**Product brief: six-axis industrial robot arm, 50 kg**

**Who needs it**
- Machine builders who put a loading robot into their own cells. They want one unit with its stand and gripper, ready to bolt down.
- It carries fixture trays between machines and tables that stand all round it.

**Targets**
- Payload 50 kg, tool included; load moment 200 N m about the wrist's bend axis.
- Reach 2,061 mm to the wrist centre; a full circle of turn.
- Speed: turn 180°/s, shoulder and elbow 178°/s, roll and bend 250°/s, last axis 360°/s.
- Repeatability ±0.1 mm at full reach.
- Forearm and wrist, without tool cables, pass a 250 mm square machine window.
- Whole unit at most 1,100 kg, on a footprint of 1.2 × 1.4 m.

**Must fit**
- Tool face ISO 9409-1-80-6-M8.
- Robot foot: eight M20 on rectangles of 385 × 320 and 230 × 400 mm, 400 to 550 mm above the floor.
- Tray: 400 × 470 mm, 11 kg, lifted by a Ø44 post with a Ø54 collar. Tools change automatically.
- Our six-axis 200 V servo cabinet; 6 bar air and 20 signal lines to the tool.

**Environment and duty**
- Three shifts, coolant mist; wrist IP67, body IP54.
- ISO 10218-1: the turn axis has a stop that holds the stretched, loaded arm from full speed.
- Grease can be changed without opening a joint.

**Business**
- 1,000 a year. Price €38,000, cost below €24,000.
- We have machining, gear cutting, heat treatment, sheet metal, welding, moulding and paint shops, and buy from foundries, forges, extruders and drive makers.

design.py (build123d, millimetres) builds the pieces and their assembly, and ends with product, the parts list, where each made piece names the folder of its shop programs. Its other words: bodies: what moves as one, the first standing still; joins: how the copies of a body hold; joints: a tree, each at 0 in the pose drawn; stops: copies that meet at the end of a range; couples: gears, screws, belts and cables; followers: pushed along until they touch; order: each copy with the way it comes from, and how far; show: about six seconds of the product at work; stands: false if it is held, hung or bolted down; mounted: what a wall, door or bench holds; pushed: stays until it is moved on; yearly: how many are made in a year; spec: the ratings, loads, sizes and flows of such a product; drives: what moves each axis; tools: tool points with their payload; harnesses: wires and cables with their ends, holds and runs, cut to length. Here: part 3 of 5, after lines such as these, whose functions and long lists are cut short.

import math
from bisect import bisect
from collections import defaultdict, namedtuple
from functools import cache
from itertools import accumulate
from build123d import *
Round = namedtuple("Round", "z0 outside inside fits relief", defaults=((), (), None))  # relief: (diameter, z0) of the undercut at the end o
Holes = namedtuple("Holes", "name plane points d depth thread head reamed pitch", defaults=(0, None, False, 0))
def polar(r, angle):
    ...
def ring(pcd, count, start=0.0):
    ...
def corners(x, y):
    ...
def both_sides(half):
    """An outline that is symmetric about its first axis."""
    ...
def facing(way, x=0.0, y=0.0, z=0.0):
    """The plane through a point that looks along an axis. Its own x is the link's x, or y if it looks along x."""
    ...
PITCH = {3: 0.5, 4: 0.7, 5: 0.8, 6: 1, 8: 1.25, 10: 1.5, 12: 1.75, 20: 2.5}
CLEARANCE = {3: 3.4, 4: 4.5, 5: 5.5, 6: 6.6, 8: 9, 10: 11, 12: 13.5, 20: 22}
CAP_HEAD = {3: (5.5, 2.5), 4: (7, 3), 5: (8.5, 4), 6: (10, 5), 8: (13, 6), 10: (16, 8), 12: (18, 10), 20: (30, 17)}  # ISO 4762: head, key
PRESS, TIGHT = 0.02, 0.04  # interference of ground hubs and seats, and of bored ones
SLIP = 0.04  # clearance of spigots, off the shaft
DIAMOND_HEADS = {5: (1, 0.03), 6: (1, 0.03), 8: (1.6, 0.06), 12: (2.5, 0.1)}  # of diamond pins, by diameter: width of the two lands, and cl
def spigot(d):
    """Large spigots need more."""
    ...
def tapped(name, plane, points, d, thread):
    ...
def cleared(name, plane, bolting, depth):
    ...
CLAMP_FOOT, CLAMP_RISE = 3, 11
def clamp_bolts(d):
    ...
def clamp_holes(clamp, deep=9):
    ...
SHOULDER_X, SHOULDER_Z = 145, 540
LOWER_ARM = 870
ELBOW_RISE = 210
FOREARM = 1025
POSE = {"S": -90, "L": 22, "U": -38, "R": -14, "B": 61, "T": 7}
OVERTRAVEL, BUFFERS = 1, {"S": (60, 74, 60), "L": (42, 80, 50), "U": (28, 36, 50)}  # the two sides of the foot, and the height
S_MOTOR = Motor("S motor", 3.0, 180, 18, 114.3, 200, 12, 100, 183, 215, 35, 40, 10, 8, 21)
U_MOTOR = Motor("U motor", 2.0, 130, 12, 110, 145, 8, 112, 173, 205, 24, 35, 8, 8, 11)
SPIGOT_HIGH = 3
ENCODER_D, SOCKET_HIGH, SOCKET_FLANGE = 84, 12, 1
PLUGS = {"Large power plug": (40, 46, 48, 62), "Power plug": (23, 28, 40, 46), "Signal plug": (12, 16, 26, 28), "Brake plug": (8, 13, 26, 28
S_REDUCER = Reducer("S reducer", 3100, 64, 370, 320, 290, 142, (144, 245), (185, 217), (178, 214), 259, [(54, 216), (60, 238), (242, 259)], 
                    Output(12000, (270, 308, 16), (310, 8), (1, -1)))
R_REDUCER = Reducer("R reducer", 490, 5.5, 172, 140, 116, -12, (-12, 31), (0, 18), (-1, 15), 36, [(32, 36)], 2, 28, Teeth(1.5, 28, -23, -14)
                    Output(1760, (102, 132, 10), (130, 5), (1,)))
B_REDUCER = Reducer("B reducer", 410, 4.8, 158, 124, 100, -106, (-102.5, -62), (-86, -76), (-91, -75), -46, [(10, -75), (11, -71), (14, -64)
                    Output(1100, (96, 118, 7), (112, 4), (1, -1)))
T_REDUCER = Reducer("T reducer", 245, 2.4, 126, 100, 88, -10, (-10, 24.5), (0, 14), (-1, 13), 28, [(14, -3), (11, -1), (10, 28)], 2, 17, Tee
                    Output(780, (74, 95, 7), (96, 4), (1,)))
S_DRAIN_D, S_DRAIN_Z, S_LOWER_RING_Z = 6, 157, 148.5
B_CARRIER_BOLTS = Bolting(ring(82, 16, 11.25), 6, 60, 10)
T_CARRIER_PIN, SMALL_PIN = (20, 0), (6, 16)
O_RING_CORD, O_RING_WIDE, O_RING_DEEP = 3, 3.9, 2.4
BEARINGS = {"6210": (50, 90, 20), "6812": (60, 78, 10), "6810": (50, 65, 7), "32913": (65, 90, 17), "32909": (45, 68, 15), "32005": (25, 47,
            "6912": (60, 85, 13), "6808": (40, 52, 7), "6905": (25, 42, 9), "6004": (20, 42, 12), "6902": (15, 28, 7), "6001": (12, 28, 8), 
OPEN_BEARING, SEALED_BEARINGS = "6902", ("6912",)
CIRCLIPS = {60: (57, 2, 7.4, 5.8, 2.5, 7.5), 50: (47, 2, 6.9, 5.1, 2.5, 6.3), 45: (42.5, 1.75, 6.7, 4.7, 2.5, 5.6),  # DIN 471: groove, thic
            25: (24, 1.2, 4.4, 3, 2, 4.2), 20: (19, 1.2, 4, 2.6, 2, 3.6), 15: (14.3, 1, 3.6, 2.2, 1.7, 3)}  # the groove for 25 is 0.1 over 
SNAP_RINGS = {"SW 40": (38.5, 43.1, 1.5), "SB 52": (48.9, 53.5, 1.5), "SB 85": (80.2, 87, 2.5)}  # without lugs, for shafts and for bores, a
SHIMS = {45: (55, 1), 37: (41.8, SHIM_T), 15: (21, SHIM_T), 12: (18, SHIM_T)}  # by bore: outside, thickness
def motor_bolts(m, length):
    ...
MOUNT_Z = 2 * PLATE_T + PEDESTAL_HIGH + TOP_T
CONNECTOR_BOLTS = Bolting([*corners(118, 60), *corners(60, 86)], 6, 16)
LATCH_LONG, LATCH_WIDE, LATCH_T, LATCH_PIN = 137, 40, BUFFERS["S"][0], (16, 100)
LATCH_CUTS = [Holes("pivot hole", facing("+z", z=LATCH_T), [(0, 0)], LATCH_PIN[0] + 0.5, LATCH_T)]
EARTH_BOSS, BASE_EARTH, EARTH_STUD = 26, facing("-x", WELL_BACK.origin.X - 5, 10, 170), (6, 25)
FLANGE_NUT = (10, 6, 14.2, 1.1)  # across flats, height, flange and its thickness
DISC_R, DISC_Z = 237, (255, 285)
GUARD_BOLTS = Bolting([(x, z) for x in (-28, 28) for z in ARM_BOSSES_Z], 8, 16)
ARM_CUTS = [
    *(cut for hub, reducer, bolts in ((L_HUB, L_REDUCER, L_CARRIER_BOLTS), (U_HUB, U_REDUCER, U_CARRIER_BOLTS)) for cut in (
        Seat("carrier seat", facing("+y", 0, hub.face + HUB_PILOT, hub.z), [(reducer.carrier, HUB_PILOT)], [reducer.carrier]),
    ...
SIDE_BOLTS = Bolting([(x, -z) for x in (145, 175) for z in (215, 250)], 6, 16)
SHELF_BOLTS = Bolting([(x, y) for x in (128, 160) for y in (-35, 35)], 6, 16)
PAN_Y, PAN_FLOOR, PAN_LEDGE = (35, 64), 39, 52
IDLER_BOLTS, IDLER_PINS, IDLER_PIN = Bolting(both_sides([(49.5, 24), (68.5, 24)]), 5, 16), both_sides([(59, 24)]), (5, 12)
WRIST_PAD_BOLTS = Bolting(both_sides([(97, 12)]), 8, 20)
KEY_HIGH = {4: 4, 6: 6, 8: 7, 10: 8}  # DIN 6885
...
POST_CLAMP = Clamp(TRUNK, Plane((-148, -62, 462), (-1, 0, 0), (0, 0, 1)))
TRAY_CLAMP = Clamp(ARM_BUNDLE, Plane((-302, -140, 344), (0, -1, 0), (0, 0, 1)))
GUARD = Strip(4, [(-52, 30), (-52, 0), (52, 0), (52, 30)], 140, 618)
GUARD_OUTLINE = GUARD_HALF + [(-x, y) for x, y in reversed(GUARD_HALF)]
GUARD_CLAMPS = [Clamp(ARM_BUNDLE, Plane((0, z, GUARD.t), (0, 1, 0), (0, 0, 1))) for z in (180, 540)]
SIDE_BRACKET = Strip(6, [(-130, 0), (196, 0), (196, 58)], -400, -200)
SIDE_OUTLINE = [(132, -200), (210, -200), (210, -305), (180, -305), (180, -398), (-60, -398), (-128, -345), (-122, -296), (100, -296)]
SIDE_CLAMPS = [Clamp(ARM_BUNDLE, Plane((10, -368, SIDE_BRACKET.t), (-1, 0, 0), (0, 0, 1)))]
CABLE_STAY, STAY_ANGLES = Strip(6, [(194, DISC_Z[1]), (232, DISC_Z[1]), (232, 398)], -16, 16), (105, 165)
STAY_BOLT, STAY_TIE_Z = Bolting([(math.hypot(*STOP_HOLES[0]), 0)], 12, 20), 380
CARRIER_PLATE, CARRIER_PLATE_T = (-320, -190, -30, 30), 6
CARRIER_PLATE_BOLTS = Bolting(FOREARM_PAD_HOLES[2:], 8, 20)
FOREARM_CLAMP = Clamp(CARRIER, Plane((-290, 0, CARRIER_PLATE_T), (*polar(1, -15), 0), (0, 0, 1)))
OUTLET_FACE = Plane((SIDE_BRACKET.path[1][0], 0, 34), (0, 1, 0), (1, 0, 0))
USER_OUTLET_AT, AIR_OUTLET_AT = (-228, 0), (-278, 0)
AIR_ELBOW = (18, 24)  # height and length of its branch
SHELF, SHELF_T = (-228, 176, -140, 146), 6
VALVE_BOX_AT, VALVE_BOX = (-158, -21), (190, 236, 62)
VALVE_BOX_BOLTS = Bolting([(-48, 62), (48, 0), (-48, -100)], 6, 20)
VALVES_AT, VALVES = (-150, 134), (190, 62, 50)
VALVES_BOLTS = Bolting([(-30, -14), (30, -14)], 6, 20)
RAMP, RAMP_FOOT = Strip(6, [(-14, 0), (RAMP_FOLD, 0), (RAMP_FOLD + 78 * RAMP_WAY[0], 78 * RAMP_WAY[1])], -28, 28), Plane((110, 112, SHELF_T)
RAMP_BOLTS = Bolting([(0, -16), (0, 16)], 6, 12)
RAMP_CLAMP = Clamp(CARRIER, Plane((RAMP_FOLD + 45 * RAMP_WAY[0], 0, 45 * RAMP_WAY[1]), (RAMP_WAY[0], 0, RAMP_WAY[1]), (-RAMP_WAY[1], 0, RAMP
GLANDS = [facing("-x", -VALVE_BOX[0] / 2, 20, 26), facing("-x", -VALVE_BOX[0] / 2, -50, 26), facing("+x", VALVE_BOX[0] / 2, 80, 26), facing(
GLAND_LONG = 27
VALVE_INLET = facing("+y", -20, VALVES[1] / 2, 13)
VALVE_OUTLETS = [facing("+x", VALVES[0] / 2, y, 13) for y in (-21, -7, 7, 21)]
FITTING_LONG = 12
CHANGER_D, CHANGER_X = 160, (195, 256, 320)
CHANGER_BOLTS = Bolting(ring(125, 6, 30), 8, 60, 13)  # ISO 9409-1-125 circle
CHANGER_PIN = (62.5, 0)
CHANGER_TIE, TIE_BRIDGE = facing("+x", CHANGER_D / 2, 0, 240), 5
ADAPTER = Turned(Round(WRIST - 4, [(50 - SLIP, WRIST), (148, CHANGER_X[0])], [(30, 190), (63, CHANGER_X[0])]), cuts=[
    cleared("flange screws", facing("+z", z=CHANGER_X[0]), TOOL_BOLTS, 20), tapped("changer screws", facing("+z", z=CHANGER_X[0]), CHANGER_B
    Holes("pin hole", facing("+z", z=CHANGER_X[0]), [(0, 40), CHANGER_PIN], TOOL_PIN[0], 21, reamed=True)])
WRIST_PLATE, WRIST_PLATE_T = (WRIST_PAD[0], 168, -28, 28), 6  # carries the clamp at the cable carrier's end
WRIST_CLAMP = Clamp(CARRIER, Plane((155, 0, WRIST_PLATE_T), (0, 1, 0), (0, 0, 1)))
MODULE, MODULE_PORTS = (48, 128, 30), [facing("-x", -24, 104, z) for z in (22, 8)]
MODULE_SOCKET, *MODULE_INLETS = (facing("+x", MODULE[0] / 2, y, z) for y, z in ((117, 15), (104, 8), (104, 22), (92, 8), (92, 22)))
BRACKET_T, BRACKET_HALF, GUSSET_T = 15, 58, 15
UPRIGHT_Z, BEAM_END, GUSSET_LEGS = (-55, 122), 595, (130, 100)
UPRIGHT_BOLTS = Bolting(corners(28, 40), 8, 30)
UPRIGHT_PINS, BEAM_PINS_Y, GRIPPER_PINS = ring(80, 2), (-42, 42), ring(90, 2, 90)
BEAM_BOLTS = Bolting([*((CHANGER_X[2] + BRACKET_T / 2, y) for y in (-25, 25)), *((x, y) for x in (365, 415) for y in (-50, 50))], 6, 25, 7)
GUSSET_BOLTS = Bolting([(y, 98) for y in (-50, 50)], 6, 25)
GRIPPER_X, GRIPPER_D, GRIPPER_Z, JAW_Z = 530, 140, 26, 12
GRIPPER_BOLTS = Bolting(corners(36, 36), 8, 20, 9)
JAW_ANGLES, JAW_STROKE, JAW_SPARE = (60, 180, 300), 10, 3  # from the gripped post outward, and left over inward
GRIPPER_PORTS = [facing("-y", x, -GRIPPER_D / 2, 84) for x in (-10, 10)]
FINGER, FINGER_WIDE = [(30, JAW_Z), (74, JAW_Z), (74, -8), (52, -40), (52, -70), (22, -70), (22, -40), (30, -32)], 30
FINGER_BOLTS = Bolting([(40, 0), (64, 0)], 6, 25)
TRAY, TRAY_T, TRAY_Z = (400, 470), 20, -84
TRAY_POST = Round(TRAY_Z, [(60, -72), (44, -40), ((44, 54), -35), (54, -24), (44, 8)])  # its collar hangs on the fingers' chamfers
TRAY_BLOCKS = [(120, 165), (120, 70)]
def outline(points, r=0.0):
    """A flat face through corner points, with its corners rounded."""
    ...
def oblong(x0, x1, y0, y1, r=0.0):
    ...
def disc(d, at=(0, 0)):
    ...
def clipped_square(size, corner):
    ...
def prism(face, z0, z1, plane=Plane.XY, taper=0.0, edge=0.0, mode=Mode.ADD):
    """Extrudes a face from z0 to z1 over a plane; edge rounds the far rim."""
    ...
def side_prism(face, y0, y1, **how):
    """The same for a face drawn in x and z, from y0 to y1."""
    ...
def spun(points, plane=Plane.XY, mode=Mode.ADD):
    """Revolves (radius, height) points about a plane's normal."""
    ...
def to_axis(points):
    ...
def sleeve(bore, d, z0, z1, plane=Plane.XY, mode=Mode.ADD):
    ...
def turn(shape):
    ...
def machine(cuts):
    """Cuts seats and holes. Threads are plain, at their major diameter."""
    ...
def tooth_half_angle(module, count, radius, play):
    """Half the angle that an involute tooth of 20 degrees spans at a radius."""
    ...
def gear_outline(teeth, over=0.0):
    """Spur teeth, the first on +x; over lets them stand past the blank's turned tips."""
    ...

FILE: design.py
def bevel_gap(bevel, steps=5):
    """Half of a tooth gap on the back cone, from the root up: (half width, height over the pitch cone)."""
    count = bevel.count / math.cos(math.radians(bevel.cone))
    pitch = BEVEL_MODULE * count / 2
    flank = []
    for height in (-1.2 + (BEVEL_TIP + 1.8) * k / steps for k in range(steps + 1)):
        angle = math.pi / count - tooth_half_angle(BEVEL_MODULE, count, pitch + height, BEVEL_PLAY)
        out, up = on_back_cone(bevel, height)
        about = angle / math.cos(math.radians(bevel.cone))
        drop = out * (1 - math.cos(about))
        stretch = 1 / (1 - drop * math.sin(math.radians(bevel.cone)) * math.cos(math.radians(bevel.cone)) / apex(bevel))
        flank.append((stretch * out * math.sin(about), stretch * (height - drop * math.cos(math.radians(bevel.cone)))))
    return [(flank[0][0] - 0.25, -BEVEL_ROOT), *flank]


def cut_bevel_teeth(bevel):
    def gap(k):
        left, right = ([(on_back_cone(bevel, h, k)[0], side * k * w, on_back_cone(bevel, h, k)[1]) for w, h in bevel_gap(bevel)] for side in (1, -1))
        lines = (left[:2], right[:2], (left[0], right[0]), (left[-1], right[-1]))
        return Wire([*(Edge.make_spline([Vector(p) for p in flank[1:]]) for flank in (left, right)), *(Edge.make_line(*ends) for ends in lines)])

    tool = Solid.make_loft([gap(1.02), gap(toe(bevel) - 0.15)], ruled=True)
    add([Rot(Z=360 * (k + 0.5) / bevel.count) * tool for k in range(bevel.count)], mode=Mode.SUBTRACT)


def key_outline(w, z0, z1):
    with BuildSketch() as slot:
        with Locations((0, (z0 + z1) / 2)):
            SlotOverall(z1 - z0, w, rotation=90)
    return slot.face()


def turned(piece):
    with BuildPart() as part:
        turn(piece.shape)
        for teeth in piece.teeth:
            gaps = Face(disc(tip(teeth) + 2).outer_wire(), [gear_outline(teeth, 0.1).outer_wire()])
            prism(gaps, teeth.z0, teeth.z1, mode=Mode.SUBTRACT)
        if piece.bevel:
            cut_bevel_teeth(piece.bevel)
        for way in piece.slots:
            prism(oblong(0, slot_top(way), -way.w / 2, way.w / 2), way.z0, way.z1, mode=Mode.SUBTRACT)
        for way in piece.keys:
            prism(key_outline(way.w, way.z0, way.z1), (way.d - KEY_HIGH[way.w]) / 2, way.d, Plane.YZ, mode=Mode.SUBTRACT)
        machine(piece.cuts)
    return part.part


def make_s_input_gear():
    return turned(S_INPUT_GEAR)


def make_centre_gear():
    return turned(CENTRE_GEAR)


def make_cable_tube():
    return turned(CABLE_TUBE)


def make_cable_liner():
    return turned(CABLE_LINER)


def make_l_input_gear():
    return turned(L_INPUT_GEAR)


def make_u_input_gear():
    return turned(U_INPUT_GEAR)


def make_r_sun_gear():
    return turned(R_SUN_GEAR)


def make_b_tube():
    return turned(B_TUBE)


def make_t_shaft():
    return turned(T_SHAFT)


def make_b_bevel_pinion():
    return turned(B_BEVEL_PINION)


def make_mitre_gear():
    return turned(MITRE_GEAR)


def make_b_bevel_wheel():
    return turned(B_BEVEL_WHEEL)


def make_b_bearing_housing():
    return turned(B_BEARING_HOUSING)


def make_cross_shaft():
    return turned(CROSS_SHAFT)


def make_steep_bevel_gear():
    return turned(STEEP_BEVEL_GEAR)


def make_trunnion():
    return turned(TRUNNION)


def make_idler_shaft():
    return turned(IDLER_SHAFT)


def make_shallow_bevel_gear():
    return turned(SHALLOW_BEVEL_GEAR)


def make_t_input_shaft():
    return turned(T_INPUT_SHAFT)


def make_t_bearing_housing():
    return turned(T_BEARING_HOUSING)


def make_b_cover():
    return turned(B_COVER)


def make_tool_flange():
    return turned(TOOL_FLANGE)


def make_r_drive_wheel():
    return turned(R_DRIVE_WHEEL)


def make_b_drive_wheel():
    return turned(B_DRIVE_WHEEL)


def make_t_drive_wheel():
    return turned(T_DRIVE_WHEEL)


def make_roll_flange():
    return turned(ROLL_FLANGE)


def make_r_motor_gear():
    return turned(R_MOTOR_GEAR)


def make_b_motor_gear():
    return turned(B_MOTOR_GEAR)


def make_t_motor_gear():
    return turned(T_MOTOR_GEAR)


def make_adapter():
    return turned(ADAPTER)


def make_bearing_spacer():
    with BuildPart() as spacer:
        sleeve(*BEARING_SPACER)
    return spacer.part


def make_r_cone_spacer():
    with BuildPart() as spacer:
        sleeve(*R_CONE_SPACER)
    return spacer.part


def make_b_cone_spacer():
    with BuildPart() as spacer:
        sleeve(*B_CONE_SPACER)
    return spacer.part


def make_tube_screw():
    return turned(TUBE_SCREW)


def seat_outline(motor):
    return clipped_square(motor.square + 2, round(0.095 * motor.square))

def motor_seat_shape(motor, piece):
    with BuildPart() as seat:
        turn(piece.shape)
        prism(seat_outline(motor), piece.shape.z0, 0, mode=Mode.INTERSECT)
        machine(piece.cuts)
    return seat.part


def make_s_motor_seat():
    return motor_seat_shape(S_MOTOR, S_MOTOR_SEAT)


def make_u_motor_seat():
    return motor_seat_shape(U_MOTOR, U_MOTOR_SEAT)


IDLER_FOOT = Plane(IDLER.location.inverse() * facing("+y", y=PAN_LEDGE).location)
IDLER_SOLE = Plane(IDLER_FOOT.location * Rot(X=180))
IDLER_CUTS = [cleared("screws", IDLER_SOLE, IDLER_BOLTS, IDLER_WING_T), Holes("pin holes", IDLER_SOLE, IDLER_PINS, IDLER_PIN[0], IDLER_WING_T + 1, reamed=True)]


def idler_housing_body():
    with BuildPart() as housing:
        spun(to_axis(IDLER_BARREL))
        prism(oblong(*IDLER_WING, 4), -IDLER_REBATE[1], IDLER_WING_T, IDLER_FOOT)
    return housing.part


def make_idler_housing():
    with BuildPart() as housing:
        add(idler_housing_body())
        for side in (1, -1):
            prism(oblong(0, 100, side * IDLER_REBATE[0], side * 40), 0, IDLER_REBATE[1], IDLER_SOLE, mode=Mode.SUBTRACT)
        machine([IDLER_END, *IDLER_SEATS, *IDLER_CUTS])
    return housing.part


# ================================================================ sheet and plate
def bend(strip):
    """Sheet bent along the strip's path with an inside radius of 1.5 thicknesses."""
    path = [Vector(p) for p in strip.path]
    ways = [(b - a).normalized() for a, b in zip(path, path[1:])]
    lefts = [Vector(-w.Y, w.X) for w in ways]
    other = [p + (a + b) * (strip.t / (1 + a.dot(b))) for p, a, b in zip(path, [lefts[0], *lefts], [*lefts, lefts[-1]])]
    face = outline([(p.X, p.Y) for p in (*path, *reversed(other))])
    for p, q, a, b in zip(path[1:], other[1:], ways, ways[1:]):
        inner, outer = (q, p) if a.cross(b).Z > 0 else (p, q)
        for corner, r in ((inner, 1.5 * strip.t), (outer, 2.5 * strip.t)):
            face = face.fillet_2d(r, face.vertices().sort_by_distance(corner)[:1])
    side_prism(face, strip.y0, strip.y1)


def shifted(points, by):
    return [(x + by[0], y + by[1]) for x, y in points]


def bolting_at(bolting, at):
    return bolting._replace(points=shifted(bolting.points, at))


CONNECTOR_TOP = facing("+z", z=CONNECTOR_T)
CONNECTOR_CUTS = [
    cleared("plate screws", CONNECTOR_TOP, CONNECTOR_BOLTS, CONNECTOR_T),
    Holes("user socket", CONNECTOR_TOP, [USER_SOCKET_AT], 20.5, CONNECTOR_T), Holes("air inlet", CONNECTOR_TOP, [AIR_INLET_AT], 16.5, CONNECTOR_T),
    tapped("socket screws", CONNECTOR_TOP, [p for socket in SOCKETS for p in shifted(socket.bolts.points, socket.at)], 4, CONNECTOR_T + 2),
    tapped("board and battery", CONNECTOR_TOP, shifted(BOARD_BOLTS.points, BOARD_AT) + shifted(BATTERY_BOLTS.points, BATTERY_AT), 3, CONNECTOR_T + 2),
    tapped("earth stud", CONNECTOR_TOP, [EARTH_AT], 6, CONNECTOR_T + 3)]
TRAY_BRACKET_CUTS = [cleared("foot screws", facing("+z", z=DISC_Z[1] + CABLE_TRAY.t), BRACKET_BOLTS, CABLE_TRAY.t), clamp_holes(TRAY_CLAMP, 7),
                     Holes("tie hole", facing("-x", CABLE_TRAY.path[0][0], -52, 367), [(0, 0)], 8, CABLE_TRAY.t)]
POST_CUTS = [cleared("foot screws", facing("+z", z=DISC_Z[1] + CABLE_TRAY.t + CABLE_POST.t), BRACKET_BOLTS, CABLE_POST.t), clamp_holes(POST_CLAMP)]
GUARD_CUTS = [cleared("guard screws", facing("+z", z=GUARD.t), GUARD_BOLTS, GUARD.t), *(clamp_holes(c, 7) for c in GUARD_CLAMPS)]
SIDE_CUTS = [cleared("foot screws", facing("+z", z=SIDE_BRACKET.t), SIDE_BOLTS, SIDE_BRACKET.t), *(clamp_holes(c) for c in SIDE_CLAMPS),
             Holes("user socket", OUTLET_FACE, [USER_OUTLET_AT], 20.5, SIDE_BRACKET.t), Holes("air outlet", OUTLET_FACE, [AIR_OUTLET_AT], 16.5, SIDE_BRACKET.t)]
SHELF_TOP = facing("+z", z=SHELF_T)
SHELF_CUTS = [cleared("screws", SHELF_TOP, b, SHELF_T) for b in (SHELF_BOLTS, bolting_at(VALVE_BOX_BOLTS, VALVE_BOX_AT), bolting_at(VALVES_BOLTS, VALVES_AT))] + [tapped("ramp screws", RAMP_FOOT, RAMP_BOLTS.points, 6, 9)]
RAMP_CUTS = [cleared("foot screws", facing("+z", z=RAMP.t), RAMP_BOLTS, RAMP.t), clamp_holes(RAMP_CLAMP)]
STAY_CUTS = [cleared("foot screw", facing("+z", z=DISC_Z[1] + CABLE_STAY.t), STAY_BOLT, CABLE_STAY.t), Holes("tie holes", facing("+x", CABLE_STAY.path[1][0], 0, STAY_TIE_Z), [(0, -7), (0, 7)], 8, CABLE_STAY.t)]
WRIST_PLATE_CUTS = [cleared("pad screws", facing("+z", z=WRIST_PLATE_T), WRIST_PAD_BOLTS, WRIST_PLATE_T), clamp_holes(WRIST_CLAMP)]
CARRIER_PLATE_CUTS = [cleared("pad screws", facing("+z", z=CARRIER_PLATE_T), CARRIER_PLATE_BOLTS, CARRIER_PLATE_T), clamp_holes(FOREARM_CLAMP)]


def make_connector_plate():
    with BuildPart() as plate:
        with BuildSketch():
            RectangleRounded(*CONNECTOR_PLATE, 8)
            for socket in SOCKETS:
                with Locations(socket.at):
                    RectangleRounded(*socket.cutout, 2, mode=Mode.SUBTRACT)
        extrude(amount=CONNECTOR_T)
        machine(CONNECTOR_CUTS)
    return plate.part


def make_cable_tray():
    with BuildPart() as tray:
        bend(CABLE_TRAY)
        prism(oblong(*TRAY_NOTCH), 0, 400, mode=Mode.SUBTRACT)
        machine(TRAY_BRACKET_CUTS)
    return tray.part


def make_cable_post():
    with BuildPart() as post:
        bend(CABLE_POST)
        foot, top = (Vector(x, 0, z) for x, z in CABLE_POST.path[1:3])
        prism(oblong(*POST_NOTCH), -100, 100, Plane(foot, top - foot, (top - foot).cross(Vector(0, 1, 0))), mode=Mode.SUBTRACT)
        machine(POST_CUTS)
    return post.part


def make_cable_stay():
    with BuildPart() as stay:
        bend(CABLE_STAY)
        machine(STAY_CUTS)
    return stay.part


def make_carrier_ramp():
    with BuildPart() as ramp:
        bend(RAMP)
        machine(RAMP_CUTS)
    return ramp.part


def make_cable_guard():
    with BuildPart() as guard:
        bend(GUARD)
        prism(outline(GUARD_OUTLINE, 2), 0, 100, mode=Mode.INTERSECT)
        machine(GUARD_CUTS)
    return guard.part


def make_side_bracket():
    with BuildPart() as bracket:
        bend(SIDE_BRACKET)
        prism(outline(SIDE_OUTLINE, 3), 0, 100, mode=Mode.INTERSECT)
        machine(SIDE_CUTS)
    return bracket.part


def plate(face, thick, cuts):
    with BuildPart() as part:
        prism(face, 0, thick)
        machine(cuts)
    return part.part


def make_valve_shelf():
    return plate(oblong(*SHELF, 3), SHELF_T, SHELF_CUTS)


def make_carrier_plate():
    return plate(oblong(*CARRIER_PLATE, 8), CARRIER_PLATE_T, CARRIER_PLATE_CUTS)


def make_wrist_plate():
    return plate(oblong(*WRIST_PLATE, 8), WRIST_PLATE_T, WRIST_PLATE_CUTS)


def latch_outline():
    return key_outline(LATCH_WIDE, -LATCH_WIDE / 2, LATCH_LONG + LATCH_WIDE / 2)


def make_stop_latch():
    return plate(latch_outline(), LATCH_T, LATCH_CUTS)


def make_battery_board():
    return plate(outline(corners(BOARD[0] / 2, BOARD[1] / 2)), BOARD_T, [Holes("screws", facing("+z", z=BOARD_T), BOARD_BOLTS.points, 3.2, BOARD_T)])


# ================================================================ tool
BRACKET_TOP = facing("+z", z=BRACKET_T)
GUSSET_X = CHANGER_X[2] + BRACKET_T
UPRIGHT_EDGE, BEAM_PINS = facing("+y", 0, UPRIGHT_Z[1], BRACKET_T / 2), [(GUSSET_X - BRACKET_T / 2, y) for y in BEAM_PINS_Y]
UPRIGHT_CUTS = [cleared("changer screws", BRACKET_TOP, UPRIGHT_BOLTS, BRACKET_T), cleared("gusset screws", BRACKET_TOP, GUSSET_BOLTS, BRACKET_T),
                tapped("beam screws", UPRIGHT_EDGE, [(y, 0) for _, y in BEAM_BOLTS.points[:2]], 6, 19),
                Holes("beam pins", UPRIGHT_EDGE, [(y, 0) for y in BEAM_PINS_Y], SMALL_PIN[0], SMALL_PIN[1] / 2, reamed=True), Holes("changer pins", BRACKET_TOP, UPRIGHT_PINS, TOOL_PIN[0], BRACKET_T + 1, reamed=True)]
BEAM_CUTS = [cleared("bracket screws", BRACKET_TOP, BEAM_BOLTS, BRACKET_T), cleared("gripper screws", BRACKET_TOP, bolting_at(GRIPPER_BOLTS, (GRIPPER_X, 0)), BRACKET_T),
             Holes("upright pins", BRACKET_TOP, BEAM_PINS, SMALL_PIN[0], BRACKET_T + 1, reamed=True), Holes("gripper pins", BRACKET_TOP, shifted(GRIPPER_PINS, (GRIPPER_X, 0)), TOOL_PIN[0], BRACKET_T + 1, reamed=True)]
GUSSET_CUTS = [tapped("beam screws", facing("+y", z=GUSSET_T / 2), [(x - GUSSET_X, 0) for x, _ in BEAM_BOLTS.points[2::2]], 6, 19),
               tapped("upright screw", facing("-x", z=GUSSET_T / 2), [(GUSSET_BOLTS.points[0][1] - UPRIGHT_Z[1], 0)], 6, 13)]
FINGER_SEAT = facing("-z", z=JAW_Z - 15)
FINGER_CUTS = [cleared("jaw screws", facing("-z", z=FINGER[4][1]), FINGER_BOLTS._replace(sunk=FINGER_SEAT.origin.Z - FINGER[4][1]), JAW_Z - FINGER[4][1])]


def make_tool_upright():
    face = oblong(-BRACKET_HALF, BRACKET_HALF, *UPRIGHT_Z)
    return plate(face.fillet_2d(1, face.vertices().group_by(Axis.Y)[0]), BRACKET_T, UPRIGHT_CUTS)


def make_tool_beam():
    return plate(oblong(CHANGER_X[2], BEAM_END, -BRACKET_HALF, BRACKET_HALF, 2), BRACKET_T, BEAM_CUTS)


def make_tool_gusset():
    return plate(outline([(0, 0), (GUSSET_LEGS[0], 0), (GUSSET_LEGS[0], -8), (10, -GUSSET_LEGS[1]), (0, -GUSSET_LEGS[1])], 1), GUSSET_T, GUSSET_CUTS)


def finger_outline():
    face = outline(FINGER)
    return face.fillet_2d(8, [face.vertices().sort_by_distance(FINGER[k])[0] for k in (2, 3, 6, 7)])


def make_finger():
    with BuildPart() as finger:
        side_prism(finger_outline(), -FINGER_WIDE / 2, FINGER_WIDE / 2)
        machine(FINGER_CUTS)
    return finger.part


# ================================================================ bought: servo motors, the flange's face at z = 0 and the shaft toward -z
def motor_sockets(m):
    """Where each socket stands on the case."""
    sockets = {"power": facing("-x", -m.square / 2, 0, m.stack + 28), "encoder": facing("-x", -ENCODER_D / 2 - 8, 0, m.length - 13)}
    return sockets | ({"brake": facing("-x", -m.square / 2, 0, m.rear - 16)} if m.square > 150 else {})


def plug_for(m, socket):
    return {"encoder": "Signal plug", "brake": "Brake plug", "power": "Large power plug" if m.square > 150 else "Power plug"}[socket]


def motor_bearings_z(m):
    return (2, m.stack + 12)


def screwed_ear(d, high, head_d, head_high, edge=0.0):
    """An ear of a motor's end cover or encoder cap, with its screw's head."""
    with BuildPart() as ear:
        prism(disc(d), 0, high, edge=edge)
        prism(disc(head_d), high, high + head_high)
    return ear.part


def make_motor_case(m):
    flats, round_d = m.square - 4, m.square - 14
    cover_ear, cap_ear = screwed_ear(0.11 * m.square, 12, 0.055 * m.square, 5, edge=2), screwed_ear(11, 8.5, 7, 3.5)
    with BuildPart() as case:
        prism(clipped_square(m.square, round(0.09 * m.square)), 0, m.flange)
        prism(disc(m.spigot - SLIP), 0, -SPIGOT_HIGH)
        prism(outline(ring(flats / math.cos(math.pi / 8), 8, 22.5), 5), m.flange, m.stack, edge=2)
        prism(disc(round_d), m.stack, m.rear, edge=4)
        prism(disc(ENCODER_D + 14), m.rear, m.rear + 8, edge=2)
        prism(disc(ENCODER_D), m.rear + 8, m.length, edge=3)
        prism(oblong(-ENCODER_D / 2 - 8, 0, -13, 13, 2), m.rear + 8, m.length - 2)
        with Locations((0, 0, m.flange + m.stack / 2 + 4)), PolarLocations(flats / 2, 4), GridLocations(1, 0.14 * m.square, 1, 3):
            Box(6, 0.08 * m.square, m.stack, mode=Mode.SUBTRACT)
        with Locations((0, 0, m.rear)), PolarLocations(round_d / 2, 48):
            Box(8, 4, 1.2 * (m.rear - m.stack), mode=Mode.SUBTRACT)  # cooling fins
        with Locations((0, 0, m.stack + 4)), PolarLocations(flats / 2 - 1, 4, 22.5):
            Cylinder(0.034 * m.square, 8)  # tie bolts
        with Locations((0, 0, m.rear - 14)), PolarLocations(round_d / 2 - 3, 4, 26.25):
            add(cover_ear)
        with Locations((0, 0, m.rear)), PolarLocations(ENCODER_D / 2 + 6, 4, 45):
            add(cap_ear)
        prism(oblong(-m.square / 2, -30, -0.17 * m.square, 0.17 * m.square, 4), m.stack + 6, m.rear + 1, edge=2)
        for socket, plane in motor_sockets(m).items():
            d = PLUGS[plug_for(m, socket)][0]
            half = d / 2 + 4
            prism(outline(corners(half, half), 2), -1, SOCKET_FLANGE, plane)
            for p in corners(half - 0.5 - d / 8, half - 0.5 - d / 8):
                prism(disc(round(d / 8 + 1), p), 0, SOCKET_FLANGE + 1, plane)  # the flange's screws
            sleeve(d - 4, d, 0, SOCKET_HIGH, plane)
        bore, seat, hole = m.square / 2 - 14, m.shaft, m.shaft / 2 + 1
        front, back = motor_bearings_z(m)
        spun(to_axis([(hole, -SPIGOT_HIGH), (hole, front), (seat, front), (seat, front + 14), (bore, front + 14), (bore, back - 2), (seat - 3, back - 2), (seat - 3, back),
                      (seat, back), (seat, back + 14), (seat - 3, back + 14), (seat - 3, back + 16), (bore, back + 16), (bore, m.rear - 6), (hole, m.rear - 6), (hole, m.rear + 2), (37, m.rear + 2), (37, m.length - 4)]), mode=Mode.SUBTRACT)
        machine([cleared("screws", facing("-z"), motor_bolts(m, 0), m.flange), Holes("seat screws", facing("-z"), seat_bolts(m, 8).points, SEAT_SCREW[0], 10)])
    return case.part


def make_motor_stator(m):
    """Laminated core with its end windings."""
    bore, outer, z0, z1 = 0.28 * m.square, m.square / 2 - 14, 19, m.stack + 9
    with BuildPart() as stator:
        spun([(bore + 3, z0), (outer - 5, z0), (outer - 5, z0 + 12), (outer, z0 + 12), (outer, z1 - 12), (outer - 5, z1 - 12), (outer - 5, z1), (bore + 3, z1),
              (bore + 3, z1 - 12), (bore, z1 - 12), (bore, z0 + 12), (bore + 3, z0 + 12)])
    return stator.part


def make_motor_rotor(m):
    """Keyed shaft with magnets, brake disc and encoder disc."""
    with BuildPart() as rotor:
        turn(Round(-m.reach, [(m.shaft, 31), (0.56 * m.square - 2, m.stack - 3), (m.shaft, m.stack + 29), (0.6 * m.square, m.stack + 33), (m.shaft, m.rear - 8),
                              (12, m.rear + 8), (50, m.rear + 10)], [(m.tap, 20 - m.reach), (0, m.rear + 10)]))
        prism(key_outline(m.key, 5 - m.reach, HUB_END - 2), m.shaft / 2 - 3, (m.shaft + KEY_HIGH[m.key]) / 2, Plane.YZ)
    return rotor.part


def make_ring(bore, d, z0, z1):
    with BuildPart() as part:
        turn(Round(z0, [(d, z1)], [(bore, z1)]))
    return part.part


def make_motor_bearing(m):
    return make_ring(m.shaft + 0.06, 2 * m.shaft, 0, 14)


def make_motor_brake(m):
    return make_ring(m.shaft + 6, m.square - 32, m.stack + 33.3, m.rear - 6)


def make_motor_encoder(m):
    with BuildPart() as encoder:
        turn(Round(m.rear + 2, [(70, m.rear + 20)], [(54, m.rear + 12), (0, m.rear + 20)]))
    return encoder.part


# ================================================================ bought: reducers
def crank_points(r):
    return ring(r.gear.module * (r.sun + r.gear.count), r.cranks, 0 if r.cranks == 3 else 90)


def crank_d(r):
    return round(0.1 * r.carrier)


def crank_span(r):
    return min(r.discs[0] - 8, r.gear.z0), max(r.discs[1] + 8, r.gear.z1)


def main_bearings_z(r):
    """Where the two rows of tapered rollers begin, which stand back to back on both sides of the discs."""
    return r.discs[0] - r.output.bearing[2], r.discs[1]


def cycloid(r):
    """Radius of the ring of pins, radius of a pin, and the cranks' throw."""
    circle = r.carrier / 2 + 1.5
    return circle, round(1.7 * circle / r.pins, 1), round(0.7 * circle / r.pins, 1)


def throw_d(r):
    return crank_d(r) + 2 * cycloid(r)[2] + 1


def disc_span(r, side):
    return sorted((sum(r.discs) / 2 + side * 0.1, r.discs[side > 0] - side * 0.1))


def carrier_posts(r):
    """(diameter, place) of the hub and of the posts between the cranks, which join the carrier's two ends through the discs."""
    (circle, pin, throw), reach = cycloid(r), math.hypot(*crank_points(r)[0])
    post = round(min(reach, 2 * (circle - pin - 2 * throw - reach - 4)))
    hub = next(d for d, z in r.bore if z > r.discs[0])
    return [*([] if r in (B_REDUCER, T_REDUCER) else [(hub + 4, (0, 0))]), *((post, p) for p in ring(2 * reach, r.cranks, 60 if r.cranks == 3 else 0))]


def make_reducer_case(r, bolts):
    (_, race, wide), (seal, _), (circle, pin, _) = r.output.bearing, r.output.seal, cycloid(r)
    with BuildPart() as case:
        turn(Round(r.case[0], [(spigot(r.pilot), r.rim[0]), (r.flange, r.rim[1]), (r.pilot, r.case[1])],
                   [(seal, r.discs[0] - wide), (race, r.discs[0]), (2 * circle, r.discs[1]), (race, r.discs[1] + wide), (seal, r.case[1])]))
        with Locations((0, 0, sum(r.discs) / 2)), PolarLocations(circle, r.pins):
            Cylinder(pin, r.discs[1] - r.discs[0] - 1.2)
        machine([cleared("screws", facing("+z", z=r.rim[1]), bolts, r.rim[1] - r.rim[0])])
        if r is S_REDUCER:
            sleeve(r.pilot - 2 * O_RING_DEEP, r.pilot, S_LOWER_RING_Z - O_RING_WIDE / 2, S_LOWER_RING_Z + O_RING_WIDE / 2, mode=Mode.SUBTRACT)
            with Locations((0, 0, S_DRAIN_Z)), PolarLocations(r.pilot / 2, len(bolts.points)):
                Cylinder(S_DRAIN_D / 2, 20, rotation=(0, 90, 0), mode=Mode.SUBTRACT)
    return case.part


def make_reducer_carrier(r, bolts):
    (z0, z1), (race, outer, wide) = crank_span(r), r.output.bearing
    with BuildPart() as carrier:
        turn(Round(r.back, [(spigot(r.carrier), r.face)], r.bore))
        sleeve(race - SLIP, outer, r.discs[0] - wide - SLIP, r.discs[1] + wide + SLIP, mode=Mode.SUBTRACT)
        prism(Face(disc(r.carrier + 2).outer_wire(), [disc(d, p).outer_wire() for d, p in carrier_posts(r)]), *r.discs, mode=Mode.SUBTRACT)
        for p in crank_points(r):
            prism(disc(crank_d(r) + 0.06, p), z0 - 0.1, z1 + 0.1, mode=Mode.SUBTRACT)
        if r is B_REDUCER:
            machine([cleared("screws", facing("-z", z=r.back), bolts, r.face - r.back)])
        else:
            machine([Holes("threads", facing("+z", z=r.face), bolts.points, bolts.d, 2 * bolts.d)])
        if r is R_REDUCER:
            machine([R_CRANK_WAY])
        if r is T_REDUCER:
            machine([Holes("pin hole", facing("+z", z=r.face), [T_CARRIER_PIN], SMALL_PIN[0], 10)])
    return carrier.part


def make_reducer_disc(r, side):
    """One lobe fewer than the ring has pins; the two discs (side 1 and -1) run half a turn apart."""
    circle, pin, throw = cycloid(r)

    def rim(angle):
        normal = (Vector(polar(circle, angle)) - Vector(polar(side * throw * r.pins, r.pins * angle))).normalized()
        return Vector(polar(circle, angle)) - Vector(polar(side * throw, r.pins * angle)) - normal * (pin + 0.15)

    step = 360 / (r.pins - 1)
    lobe = Edge.make_spline([rim(step * k / 12) for k in range(13)], [Vector(0, 1), Vector(polar(1, 90 + step))])
    with BuildPart() as plate:
        prism(Face(Wire([Rot(Z=step * k) * lobe for k in range(r.pins - 1)])), *disc_span(r, side))
        windows = [(8, (0, 0)), *carrier_posts(r)] + [(CLEARANCE[B_CARRIER_BOLTS.d], p) for p in B_CARRIER_BOLTS.points if r is B_REDUCER]
        for d, p in [*((d + 2 * throw + 0.6, p) for d, p in windows), *((throw_d(r) + 0.06, p) for p in crank_points(r))]:
            prism(disc(d, p), *r.discs, mode=Mode.SUBTRACT)
    return plate.part


def make_reducer_crank(r):
    with BuildPart() as crank:
        prism(disc(crank_d(r)), *crank_span(r))
        for side in (1, -1):
            prism(disc(throw_d(r), (side * cycloid(r)[2], 0)), *disc_span(r, side))
    return crank.part


def make_reducer_gear(r):
    with BuildPart() as wheel:
        prism(gear_outline(r.gear), r.gear.z0, r.gear.z1)
        prism(disc(crank_d(r)), r.gear.z0, r.gear.z1, mode=Mode.SUBTRACT)
    return wheel.part


def make_reducer_bearing(r):
    bore, d, wide = r.output.bearing
    return make_ring(bore, d, 0, wide)


def make_reducer_seal(r):
    return make_shaft_seal(spigot(r.carrier), *r.output.seal)


# ================================================================ bought: standard parts
def hex_socket(across, z0, z1, mode=Mode.SUBTRACT):
    prism(outline(ring(across / math.cos(math.pi / 6), 6)), z0, z1, mode=mode)


def make_cap_screw(d, length):
    head, key = CAP_HEAD[d]
    with BuildPart() as screw:
        spun(to_axis([(d / 2 - 0.5, -length), (d / 2, 0.5 - length), (d / 2, 0), (head / 2, 0), (head / 2, 0.9 * d), (0.45 * head, d)]))
        hex_socket(key, 0.45 * d, d)
    return screw.part


def make_buffer(axis):
    wide, long, high = BUFFERS[axis]
    with BuildPart() as block:
        prism(outline(corners(wide / 2, long / 2), 4), 0, high, edge=2)
    return block.part


def make_grease_plug():
    with BuildPart() as plug:
        turn(Round(-8, [(10, 0)]))
        hex_socket(5, -4, 0)
    return plug.part


def ball_track(number):
    """Where the balls' centres lie, the radius of their circle, and their own."""
    d, outer, wide = BEARINGS[number]
    return Pos(Z=wide / 2), (d + outer) / 4, round(0.135 * (outer - d), 2)


def cut_raceway(number):
    middle, circle, ball = ball_track(number)
    with Locations(middle):
        Torus(circle, ball + 0.03, mode=Mode.SUBTRACT)


def make_inner_ring(number):
    d, outer, wide = BEARINGS[number]
    with BuildPart() as inner:
        sleeve(d, d + 0.3 * (outer - d), 0, wide)
        if number == OPEN_BEARING:
            cut_raceway(number)
    return inner.part


def make_outer_ring(number):
    d, outer, wide = BEARINGS[number]
    with BuildPart() as race:
        sleeve(outer - 0.3 * (outer - d), outer, 0, wide)
        if number == OPEN_BEARING:
            cut_raceway(number)
        else:
            sleeve(d + 0.3 * (outer - d) + 0.06, outer - 1, 0.4, wide - 0.4)  # rolling elements and shields
    return race.part


def make_balls_ring(number):
    middle, circle, ball = ball_track(number)
    with BuildPart() as cage:
        sleeve(2 * circle - ball, 2 * circle + ball, -0.4, 0.4, Plane(middle))
        with Locations(middle), PolarLocations(circle, 12):
            Sphere(ball)
    return cage.part


def make_shaft_seal(d, outer, wide):
    lip = min(2, (outer - d) / 8)
    with BuildPart() as seal:
        spun([(outer / 2, 0), (outer / 2, wide), (d / 2 + 0.5, wide), (d / 2, 2), (d / 2, 1), (d / 2 + lip, 1), (d / 2 + lip + 0.5, wide - 2), (outer / 2 - lip, wide - 2), (outer / 2 - lip, 0)])
    return seal.part


def make_shim(bore):
    d, thick = SHIMS[bore]
    return make_ring(bore, d, 0, thick)


def make_split_ring(bore, d, thick):
    with BuildPart() as split_ring:
        sleeve(bore, d, 0, thick)
        prism(oblong(0, d, -0.06 * d, 0.06 * d), 0, thick, mode=Mode.SUBTRACT)
    return split_ring.part


def make_steady_bush():
    return make_ring(STEADY[0] + SLIP, STEADY[1] + PRESS, 0, STEADY[2])


def make_seal_race():
    return make_ring(*SEAL_RACE[:2], 0, SEAL_RACE[2])


def make_o_ring(bore, cord=O_RING_CORD):
    with BuildPart() as seal:
        Torus((bore + cord) / 2, cord / 2)
    return seal.part


def make_circlip(d):
    groove, thick, lug, back, hole, gap = CIRCLIPS[d]
    inner, across = groove / 2, gap / 2 + hole
    with BuildPart() as clip:
        with BuildSketch() as flat:
            with Locations((0, 0.2 * back)):
                Circle(inner + 0.8 * back)
            with Locations((-across, -0.6 * inner), (across, -0.6 * inner)):
                Rectangle(2 * hole, inner + lug, align=(Align.CENTER, Align.MAX))
            Circle(inner + lug, mode=Mode.INTERSECT)
            Circle(inner, mode=Mode.SUBTRACT)
            Rectangle(gap, inner + 2 * lug, align=(Align.CENTER, Align.MAX), mode=Mode.SUBTRACT)
            fillet(flat.vertices(), 0.15 * back)
            down = math.sqrt((inner + lug - hole) ** 2 - across ** 2)
            with Locations((-across, -down), (across, -down)):
                Circle(hole / 2, mode=Mode.SUBTRACT)
        extrude(amount=thick)
    return clip.part


def make_key(w, length):
    with BuildPart() as key:
        prism(key_outline(w, 0, length), 0, KEY_HIGH[w])
    return key.part


def make_diamond_pin(d, length):
    """Its round half is pressed in. The head bears on two lands only, and gives along x."""
    land, play = DIAMOND_HEADS[d]
    with BuildPart() as pin:
        turn(Round(0, [(d + PRESS, length / 2), (d - play, length)]))
        rhombus = outline(both_sides([(land / 2 + d / 4, 0), (land / 2, d / 2), (-land / 2, d / 2), (-land / 2 - d / 4, 0)]))
        prism(disc(2 * d) - rhombus, length / 2, length, mode=Mode.SUBTRACT)
    return pin.part


def make_cable_saddle(d):
    """An open cradle on a foot with two screws. The harness is laid into it along x, and a tie goes through the slot under it."""
    with BuildPart() as saddle:
        prism(outline(corners(26, 9), 4), 0, CLAMP_FOOT)
        prism(outline(corners(10, 9)), CLAMP_FOOT, CLAMP_RISE + 2)
        prism(disc(d), -10, 10, facing("+x", z=CLAMP_RISE + d / 2), mode=Mode.SUBTRACT)
        side_prism(oblong(-5, 5, CLAMP_FOOT + 1, CLAMP_FOOT + 4), -9, 9, mode=Mode.SUBTRACT)
        machine([cleared("screws", facing("-z"), clamp_bolts(d), CLAMP_FOOT)])
    return saddle.part


def make_cable_clamp(d):
    """A lined band that opens on a hinge, on a foot with two screws; the cable carrier runs along x."""
    middle = facing("+x", z=CLAMP_RISE + d / 2)
    with BuildPart() as clamp:
        prism(outline(corners(26, 9), 4), 0, CLAMP_FOOT)
        prism(outline(corners(10, 8)), CLAMP_FOOT, CLAMP_RISE - 0.5)
        sleeve(d, d + 5, -10, 10, middle)
        prism(disc(7, (d / 2 + 4.5, 0)), -10, 10, middle)  # hinge
        prism(oblong(-d / 2 - 7, -d / 2 - 1, -7, 7, 1), -7, 7, middle)  # toggle latch
        machine([cleared("screws", facing("-z"), clamp_bolts(d), CLAMP_FOOT)])
    return clamp.part


def make_elbow_plug(thread, d, high, tail):
    """Screws onto a socket that stands on z = 0; the cable leaves toward +x."""
    with BuildPart() as plug:
        turn(Round(2, [(d + 2, 16), (d - 2, high + d / 2)], [(thread, SOCKET_HIGH), (0, high + d / 2)]))
        fillet(edges().filter_by(GeomType.CIRCLE).sort_by(Axis.Z)[-1], 0.4)
        spun(to_axis([(d / 2 - 2, 0), (d / 2 - 2, tail - 14), (d / 2, tail - 14), (d / 2, tail - 4), (d / 2 - 3, tail)]), facing("+x", z=high))
    return plug.part


def make_panel_socket(size):
    """Bulkhead housing with its insert and locking lever."""
    x, y = (side / 2 for side in size.cutout)
    with BuildPart() as socket:
        prism(outline(corners(x + 3.5, y + 13.5), 4), 0, 5)
        prism(outline(corners(x + 3.5, y + 3.5), 4), 5, 28)
        prism(outline(corners(x - 1, y - 1), 2), 0, -SOCKET_BACK)
        for cheek in (-x - 6, x + 3.5):
            prism(outline([(-6, 10), (6, 10), (24, 28), (10, 28)], 2), cheek, cheek + 2.5, Plane.YZ)
        machine([cleared("screws", facing("-z"), size.bolts, 5)])
    return socket.part


def make_user_socket():
    with BuildPart() as socket:
        turn(Round(-SOCKET_BACK, [(20, 0), (28, 3), (23, 3 + SOCKET_HIGH)], [(0, 1 + SOCKET_HIGH), (19, 3 + SOCKET_HIGH)]))
    return socket.part


def make_air_union():
    with BuildPart() as union:
        turn(Round(-16, [(16, 0), (17, 20)], [(5.5, 6), (8, 20)]))
        hex_socket(19, 0, 6, Mode.ADD)
        prism(disc(5.5), 0, 6, mode=Mode.SUBTRACT)
    return union.part


def make_air_elbow():
    with BuildPart() as elbow:
        turn(Round(-16, [(16, 0), (17, 28)]))
        hex_socket(19, 0, 6, Mode.ADD)
        prism(disc(15), 0, AIR_ELBOW[1], facing("+y", z=AIR_ELBOW[0]))
        prism(disc(5.5), -16, AIR_ELBOW[0] + 5, mode=Mode.SUBTRACT)
        prism(disc(5), 0, AIR_ELBOW[1], facing("+y", z=AIR_ELBOW[0]), mode=Mode.SUBTRACT)
    return elbow.part


def make_lock_nut(d):
    with BuildPart() as nut:
        hex_socket(d + 4, 0, -LOCK_NUT_T, Mode.ADD)
        prism(disc(d), 0, -LOCK_NUT_T, mode=Mode.SUBTRACT)
    return nut.part


def make_flange_nut():
    across, high, flange, edge = FLANGE_NUT
    with BuildPart() as nut:
        hex_socket(across, 0, high, Mode.ADD)
        spun(to_axis([(flange / 2, 0), (flange / 2, edge), (0.48 * across, 2)]))  # the teeth under the flange are left out
        prism(disc(EARTH_STUD[0]), 0, high, mode=Mode.SUBTRACT)
    return nut.part


def make_standoff():
    with BuildPart() as post:
        hex_socket(5.5, 0, STANDOFF, Mode.ADD)
        prism(disc(3), 0, -4)
        prism(disc(3), 2, STANDOFF, mode=Mode.SUBTRACT)
    return post.part


def make_battery_pack():
    with BuildPart() as pack:
        prism(outline(corners(BATTERY[0] / 2, BATTERY[1] / 2), 3), 0, BATTERY[2], edge=2)
        prism(outline(corners(39, 6), 3), 0, 2)
        machine([cleared("screws", facing("-z"), BATTERY_BOLTS, 2)])
    return pack.part


def fittings(ports, d=10):
    for port in ports:
        prism(disc(d), -4, FITTING_LONG, port, edge=1)


def make_valve_box():
    x, y, high = VALVE_BOX[0] / 2, VALVE_BOX[1] / 2, VALVE_BOX[2]
    with BuildPart() as box:
        prism(outline(corners(x - 2, y - 2), 6), 0, high - 16)
        prism(outline(corners(x, y), 8), high - 16, high, edge=4)
        for p in corners(x - 12, y - 12):  # the lid's screws
            sleeve(7, 10, high - 3, high, facing("+z", *p), Mode.SUBTRACT)
        for gland in GLANDS:
            spun(to_axis([(13, -3), (13, 8), (11, 8), (11, 22), (7, GLAND_LONG)]), gland)
        machine([Holes("threads", facing("-z"), [(u, -v) for u, v in VALVE_BOX_BOLTS.points], 6, 17)])
    return box.part

def make_valve_terminal():
    x, y, high = VALVES[0] / 2, VALVES[1] / 2, VALVES[2]
    with BuildPart() as terminal:
        prism(outline(corners(x, y), 3), 0, 26)
        for u in range(-75, 76, 25):
            prism(oblong(u - 10, u + 10, 2 - y, y - 2, 2), 26, high, edge=1.5)
        fittings(VALVE_OUTLETS)
        fittings([VALVE_INLET], 16)
        machine([Holes("threads", facing("-z"), [(u, -v) for u, v in VALVES_BOLTS.points], 6, 17)])
    return terminal.part


def make_changer_master():
    x0, x1, _ = CHANGER_X
    with BuildPart() as master:
        turn(Round(x0 - 4, [(63 - SLIP, x0), (CHANGER_D - 12, x1 - MODULE[2] - 2), (CHANGER_D, x1 - 3), (CHANGER_D - 8, x1), (70, x1 + 24)]))
        prism(outline(corners(11, 4), 2), -2, TIE_BRIDGE, CHANGER_TIE)  # bridge for a cable tie
        prism(outline(corners(5, 4)), 0.5, TIE_BRIDGE - 2, CHANGER_TIE, mode=Mode.SUBTRACT)
        machine([cleared("screws", facing("+z", z=x1), CHANGER_BOLTS, x1 - x0), Holes("pin hole", facing("-z", z=x0), [CHANGER_PIN], TOOL_PIN[0], 12)])
    return master.part


def make_changer_tool_side():
    _, x1, x2 = CHANGER_X
    with BuildPart() as side:
        turn(Round(x1, [(CHANGER_D, x2 - 22), (CHANGER_D - 8, x2 - 18), (CHANGER_D + 6, x2)], [(70, x1 + 25), (0, x2)]))
        prism(oblong(70, CHANGER_D / 2 + 22, -18, 18, 3), x2 - 40, x2 - 4, edge=2)  # the lug by which it hangs in its stand
        machine([Holes("threads", facing("+z", z=x2), UPRIGHT_BOLTS.points, 8, 18), Holes("pin holes", facing("+z", z=x2), UPRIGHT_PINS, TOOL_PIN[0], TOOL_PIN[1] / 2)])
    return side.part


def make_changer_module(ports=()):
    """Signal contacts on the changer's rim."""
    with BuildPart() as module:
        prism(oblong(-MODULE[0] / 2, MODULE[0] / 2, 60, MODULE[1], 4), 0, MODULE[2], edge=2)
        prism(disc(CHANGER_D), 0, MODULE[2], mode=Mode.SUBTRACT)
        fittings(ports)
    return module.part


def make_changer_inlet():
    return make_changer_module([MODULE_SOCKET, *MODULE_INLETS])


def make_changer_outlet():
    return make_changer_module(MODULE_PORTS)


def make_gripper():
    with BuildPart() as gripper:
        turn(Round(GRIPPER_Z, [(GRIPPER_D + 8, 62), (GRIPPER_D, 104), (GRIPPER_D - 8, UPRIGHT_Z[1])]))
        for a in JAW_ANGLES:
            prism(Rot(Z=a) * oblong(28 - JAW_SPARE, 90, -15.05, 15.05), GRIPPER_Z, 50, mode=Mode.SUBTRACT)
            prism(Rot(Z=a) * oblong(28 - JAW_SPARE, 50 + JAW_STROKE, -19.05, 19.05), 40, 50, mode=Mode.SUBTRACT)
        fittings(GRIPPER_PORTS)
        for z in (36, 74):  # holders of the jaw sensors
            prism(Rot(Z=120) * oblong(60, GRIPPER_D / 2 + 12, -14, 14, 2), z, z + 18)
        top = facing("+z", z=UPRIGHT_Z[1])
        machine([Holes("threads", top, GRIPPER_BOLTS.points, 8, 17), Holes("pin holes", top, GRIPPER_PINS, TOOL_PIN[0], 12)])
    return gripper.part


def make_gripper_jaw():
    with BuildPart() as jaw:
        prism(oblong(28, 76, -15, 15, 2), JAW_Z, 49.95)
        prism(oblong(28, 50, -19, 19), 40.05, 49.95)
        machine([Holes("threads", facing("-z", z=JAW_Z), FINGER_BOLTS.points, 6, 13)])
    return jaw.part


def make_fixture_tray():
    with BuildPart() as tray:
        prism(outline(corners(TRAY[0] / 2, TRAY[1] / 2), 3), TRAY_Z, TRAY_Z - TRAY_T / 2)
        prism(outline(corners(TRAY[0] / 2 - 10, TRAY[1] / 2 - 3), 3), TRAY_Z - TRAY_T / 2, TRAY_Z - TRAY_T)
        for p in TRAY_BLOCKS:
            prism(Pos(*p) * outline(corners(12, 12), 2), TRAY_Z, TRAY_Z + 30)
        turn(TRAY_POST)
    return tray.part


def make_toggle_clamp():
    with BuildPart() as clamp:
        prism(outline(corners(16, 21), 3), 0, 3)
        side_prism(outline([(-14, 3), (14, 3), (12, 24), (58, 24), (58, 34), (4, 36), (2, 58), (-8, 58)], 1), -5, 5)
        prism(disc(12, (50, 0)), 0, 24)
        for y in (-14, 14):
            prism(disc(10, (0, y)), 3, 8, edge=1)
    return clamp.part


def make_toggle_grip():
    with BuildPart() as grip:
        prism(disc(13, (-3, 0)), 58, 92, edge=5)
    return grip.part


# ================================================================ where the links stand
BASE = Pos(Z=MOUNT_Z) * Rot(Z=180)
HEAD = BASE * Rot(Z=POSE["S"])
ARM = HEAD * Pos(SHOULDER_X, 0, SHOULDER_Z) * Rot(Y=POSE["L"])
ELBOW = ARM * Pos(Z=LOWER_ARM) * Rot(Y=-POSE["U"])
ROLL = ELBOW * Pos(Z=ELBOW_RISE)
FORE = ROLL * Rot(X=POSE["R"]) * Pos(X=FOREARM)
HAND = FORE * Rot(Y=-POSE["B"])
TOOL = HAND * Rot(X=POSE["T"])
ALONG_X, ALONG_Y, FLIP = facing("+x").location, facing("+y").location, Rot(X=180)

BLUE, WHITE, BLACK = "#1559c9 paint", "#e2e1da paint", "black paint"
GEAR_STEEL, S235, A356, PLATE_ALLOY = "case-hardening steel 16MnCr5", "mild steel S235", "aluminium A356", "aluminium 6061-T6"
PIECES, PLACES, BODIES, JOINS, JOINTS, STOPS, COUPLES, DRIVES = {}, defaultdict(list), defaultdict(list), [], [], [], [], []


def point(place, *p):
    return [round(v, 4) for v in (place * Pos(*p)).position] if p else point(place, 0, 0, 0)


def way(place, x=0, y=0, z=1):
    return [round(v, 7) for v in ((place * Pos(x, y, z)).position - place.position).normalized()]


def made(name, material, finish):
    PIECES[name] = {"folder": name.lower().replace(" ", "_"), "material": material, "finish": finish}
    return name


def gear(name):
    return made(name, GEAR_STEEL, "ground steel")


def bought(name, sold_as, material=None, finish=None, grams=None, threads=()):
    entry = {"bought": sold_as, "material": material, "finish": finish, "grams": grams, "threads": list(threads)}
    PIECES[name] = {word: value for word, value in entry.items() if value}
    return name


def threads_in(plane, points, d, deep, pitch=None, male=False):
    return [{"male": male, "d": d, "pitch": pitch or PITCH[d], "from": point(plane.location, *p, 0), "to": point(plane.location, *p, -deep)} for p in points]


def copy(name, body, place):
    """Sets one more copy of a piece on a body, and gives the copy's name."""
    PLACES[name].append(place)
    BODIES[body].append(f"{name}-{len(PLACES[name])}")
    return BODIES[body][-1]


def place_of(name):
    piece, _, number = name.rpartition("-")
    return PLACES[piece][int(number) - 1]


def body_of(name):
    return next(body for body, names in BODIES.items() if name in names)


def put(names, frm=None, travel=60):
    step = {"put": [names] if isinstance(names, str) else names}
    return [step | {"from": frm, "travel": travel} if frm else step]


def group(name, steps, frm, travel):
    """Steps that are built aside and then go in as one; groups within them are built first."""
    inner = [step for step in steps if "group" in step]
    return [*inner, {"group": name, "steps": [step for step in steps if "group" not in step]}, *put("@" + name, frm, travel)]


# Every screw, but no earth stud, gets medium thread locker, the seal race retaining compound, every plug thread sealant, and every joint face of a gear room that has no O-ring liquid gasket.
# These and the grade 00 grease in the gear rooms are not drawn
def screws(bolting, body, face, lift=0.0, clear=2, finish="blackened steel"):
    """Socket screws on a face, or in the counterbores under it."""
    size = f"M{bolting.d}x{bolting.length}"
    name = bought("Screw " + size, "ISO4762 " + size, finish=finish)
    return put([copy(name, body, face * Pos(*p, lift - bolting.sunk)) for p in bolting.points], way(face), bolting.length + bolting.sunk + clear)


def screws_from_the_side(bolting, body, face, lift, pocket):
    """A ring of screws round a limb: each comes in toward the axis and then along it."""
    step, = screws(bolting, body, face, lift, pocket + 2)
    along = [step["travel"] * v for v in step["from"]]
    return [{"put": [name], "path": [along, [250 * v for v in way(face, *p, 0)]]} for name, p in zip(step["put"], bolting.points)]


def bearing(number, place, shaft, housing, side, travel=60, cage_on=None):
    """A bearing standing on z = 0 of place, fitted from above (side 1) or below."""
    d, outer, wide = BEARINGS[number]
    sold_as = f"tapered roller bearing {number} X, {d} x {outer} x {wide}" if len(number) == 5 else f"ball bearing {number}{'-2RS' * (number in SEALED_BEARINGS)} C3, {d} x {outer} x {wide}"
    parts = [("inner", body_of(shaft), 0.25), ("outer", body_of(housing), 0.35 if number == OPEN_BEARING else 0.45)]
    parts += [("balls", cage_on or body_of(housing), 0.15)] if number == OPEN_BEARING else []
    rings = [copy(bought(f"Bearing {number} {part}", sold_as, "bearing steel", "ground steel", steel_grams(d, outer, share * wide)), body, place) for part, body, share in parts]
    # A seat that is drawn at the bearing's own size is a push fit: that ring stands against a shoulder or circlip, or floats
    JOINS.extend([[rings[0], shaft, "press"], [rings[1], housing, "press"]])
    return put(rings, way(place, z=side), travel)


def oil_seal(size, place, housing, side, travel=60):
    text = " x ".join(map(str, size))
    seal = copy(bought("Oil seal " + text.replace(" ", ""), f"rotary shaft seal {text}, nbr", "rubber NBR", "black rubber", round(size[1] * size[2] / 20)), body_of(housing), place)
    JOINS.append([seal, housing, "press"])
    return put(seal, way(place, z=side), travel)


def circlip(d, shaft, place, side, travel):
    sold_as = f"shaft circlip DIN 471 {d} x {CIRCLIPS[d][1]}"
    name = bought(f"Circlip {d}", sold_as, "spring steel", "blackened spring steel", round(d * d / 290, 1))
    clip = copy(name, body_of(shaft), place)
    JOINS.append([clip, shaft, "snap"])
    return put(clip, way(place, z=side), travel)


def snap_ring(size, holder, place, side):
    bore, d, thick = SNAP_RINGS[size]
    name = bought(f"Snap ring {size}", f"{'shaft' if 'SW' in size else 'bore'} snap ring {size} x {thick}", "spring steel", "blackened spring steel", steel_grams(bore, d, thick))
    clip = copy(name, body_of(holder), place)
    JOINS.append([clip, holder, "snap"])
    return put(clip, way(place, z=side), 40)


def shim(bore, body, place, side):
    job = "close the gap to the circlip" if bore == 45 else "set a bevel pair's backlash"
    name = bought(f"Shim {bore}", f"shim ring {bore} x {SHIMS[bore][0]}, about {SHIMS[bore][1]} thick, picked to {job}", "steel", "steel", steel_grams(bore, *SHIMS[bore]))
    return put(copy(name, body, place), way(place, z=side), 25)


def key(shaft, keyway):
    place, length, high = place_of(shaft), round(keyway.z1 - keyway.z0), KEY_HIGH[keyway.w]
    name = bought(f"Key {keyway.w}x{length}", f"parallel key DIN 6885 A {keyway.w} x {high} x {length}", "steel C45", "steel", round(keyway.w * high * length / 140, 1))
    return put(copy(name, body_of(shaft), place * facing("+x", (keyway.d - high) / 2, 0, keyway.z0).location), way(place, 1, 0, 0), 10)


def keyed(hub, shaft, keyway, side, pressed=True):
    """The key goes into the shaft, and the hub is pressed or slid on over it."""
    if pressed:
        JOINS.append([hub, shaft, "press"])
    return key(shaft, keyway) + put(hub, way(place_of(shaft), z=side), 50)


def buffer(axis, on, place, joint, at, meets, path=None):
    size = "{}x{}x{}".format(*BUFFERS[axis])
    name = bought(f"Buffer {size}", f"buffer block {size}, cast polyurethane, 70 Shore D", "polyurethane", "black rubber", round(math.prod(BUFFERS[axis]) / 830))
    block = copy(name, body_of(on), place)
    JOINS.append([block, on, "glue"])
    STOPS.append({"joint": joint, "at": at, "between": [meets, block]})
    return [{"put": [block], "path": path}] if path else put(block, way(place), 10)


def end_stops(axis, on, seats):
    """The two buffers that the lower arm meets."""
    return [step for side, end, seat in zip((-1, 1), joint_of(axis)["range"], seats) for step in buffer(axis, on, place_of(on) * seat, axis, end + side * OVERTRAVEL, "Lower arm-1")]


def dowels(size, into, face, points, travel=60):
    name = bought("Dowel {}x{}".format(*size), "ISO2338 {}x{}".format(*size))
    pins = [copy(name, body_of(into), face * Pos(*p)) for p in points]
    JOINS.extend([pin, into, "press"] for pin in pins)
    return put(pins, way(face), travel)


def diamond_pin(size, into, face, at, centre=(0, 0)):
    """It clocks a piece that a spigot or round dowel centres, so its lands stand across the line to that centre."""
    (d, long), (land, play) = size, DIAMOND_HEADS[size[0]]
    name = bought(f"Diamond pin {d}x{long}", f"hardened and ground diamond dowel pin {d} p6 x {long}, head {d - play:g} with lands of {land}",
                  "hardened steel, 60 HRC", "ground steel", steel_grams(0, d, long))
    pin = copy(name, body_of(into), face * Pos(*at) * Rot(Z=math.degrees(math.atan2(at[1] - centre[1], at[0] - centre[0]))))
    JOINS.append([pin, into, "press"])
    return put(pin, way(face))


def pin_pair(size, into, face, points):
    centre, other = points
    return dowels(size, into, face, [centre]) + diamond_pin(size, into, face, other, centre)


def grease_plugs(ports, body, link):
    name = bought("Grease plug", "taper screw plug DIN 906 M10x1", "steel", "zinc steel", 3, threads_in(Plane.XY, [(0, 0)], 10, 8, 1, True))
    return [step for port in ports for step in put(copy(name, body, link * port.plane.location), way(link * port.plane.location), 12)]


HOLDS, EARTHS = {}, {}
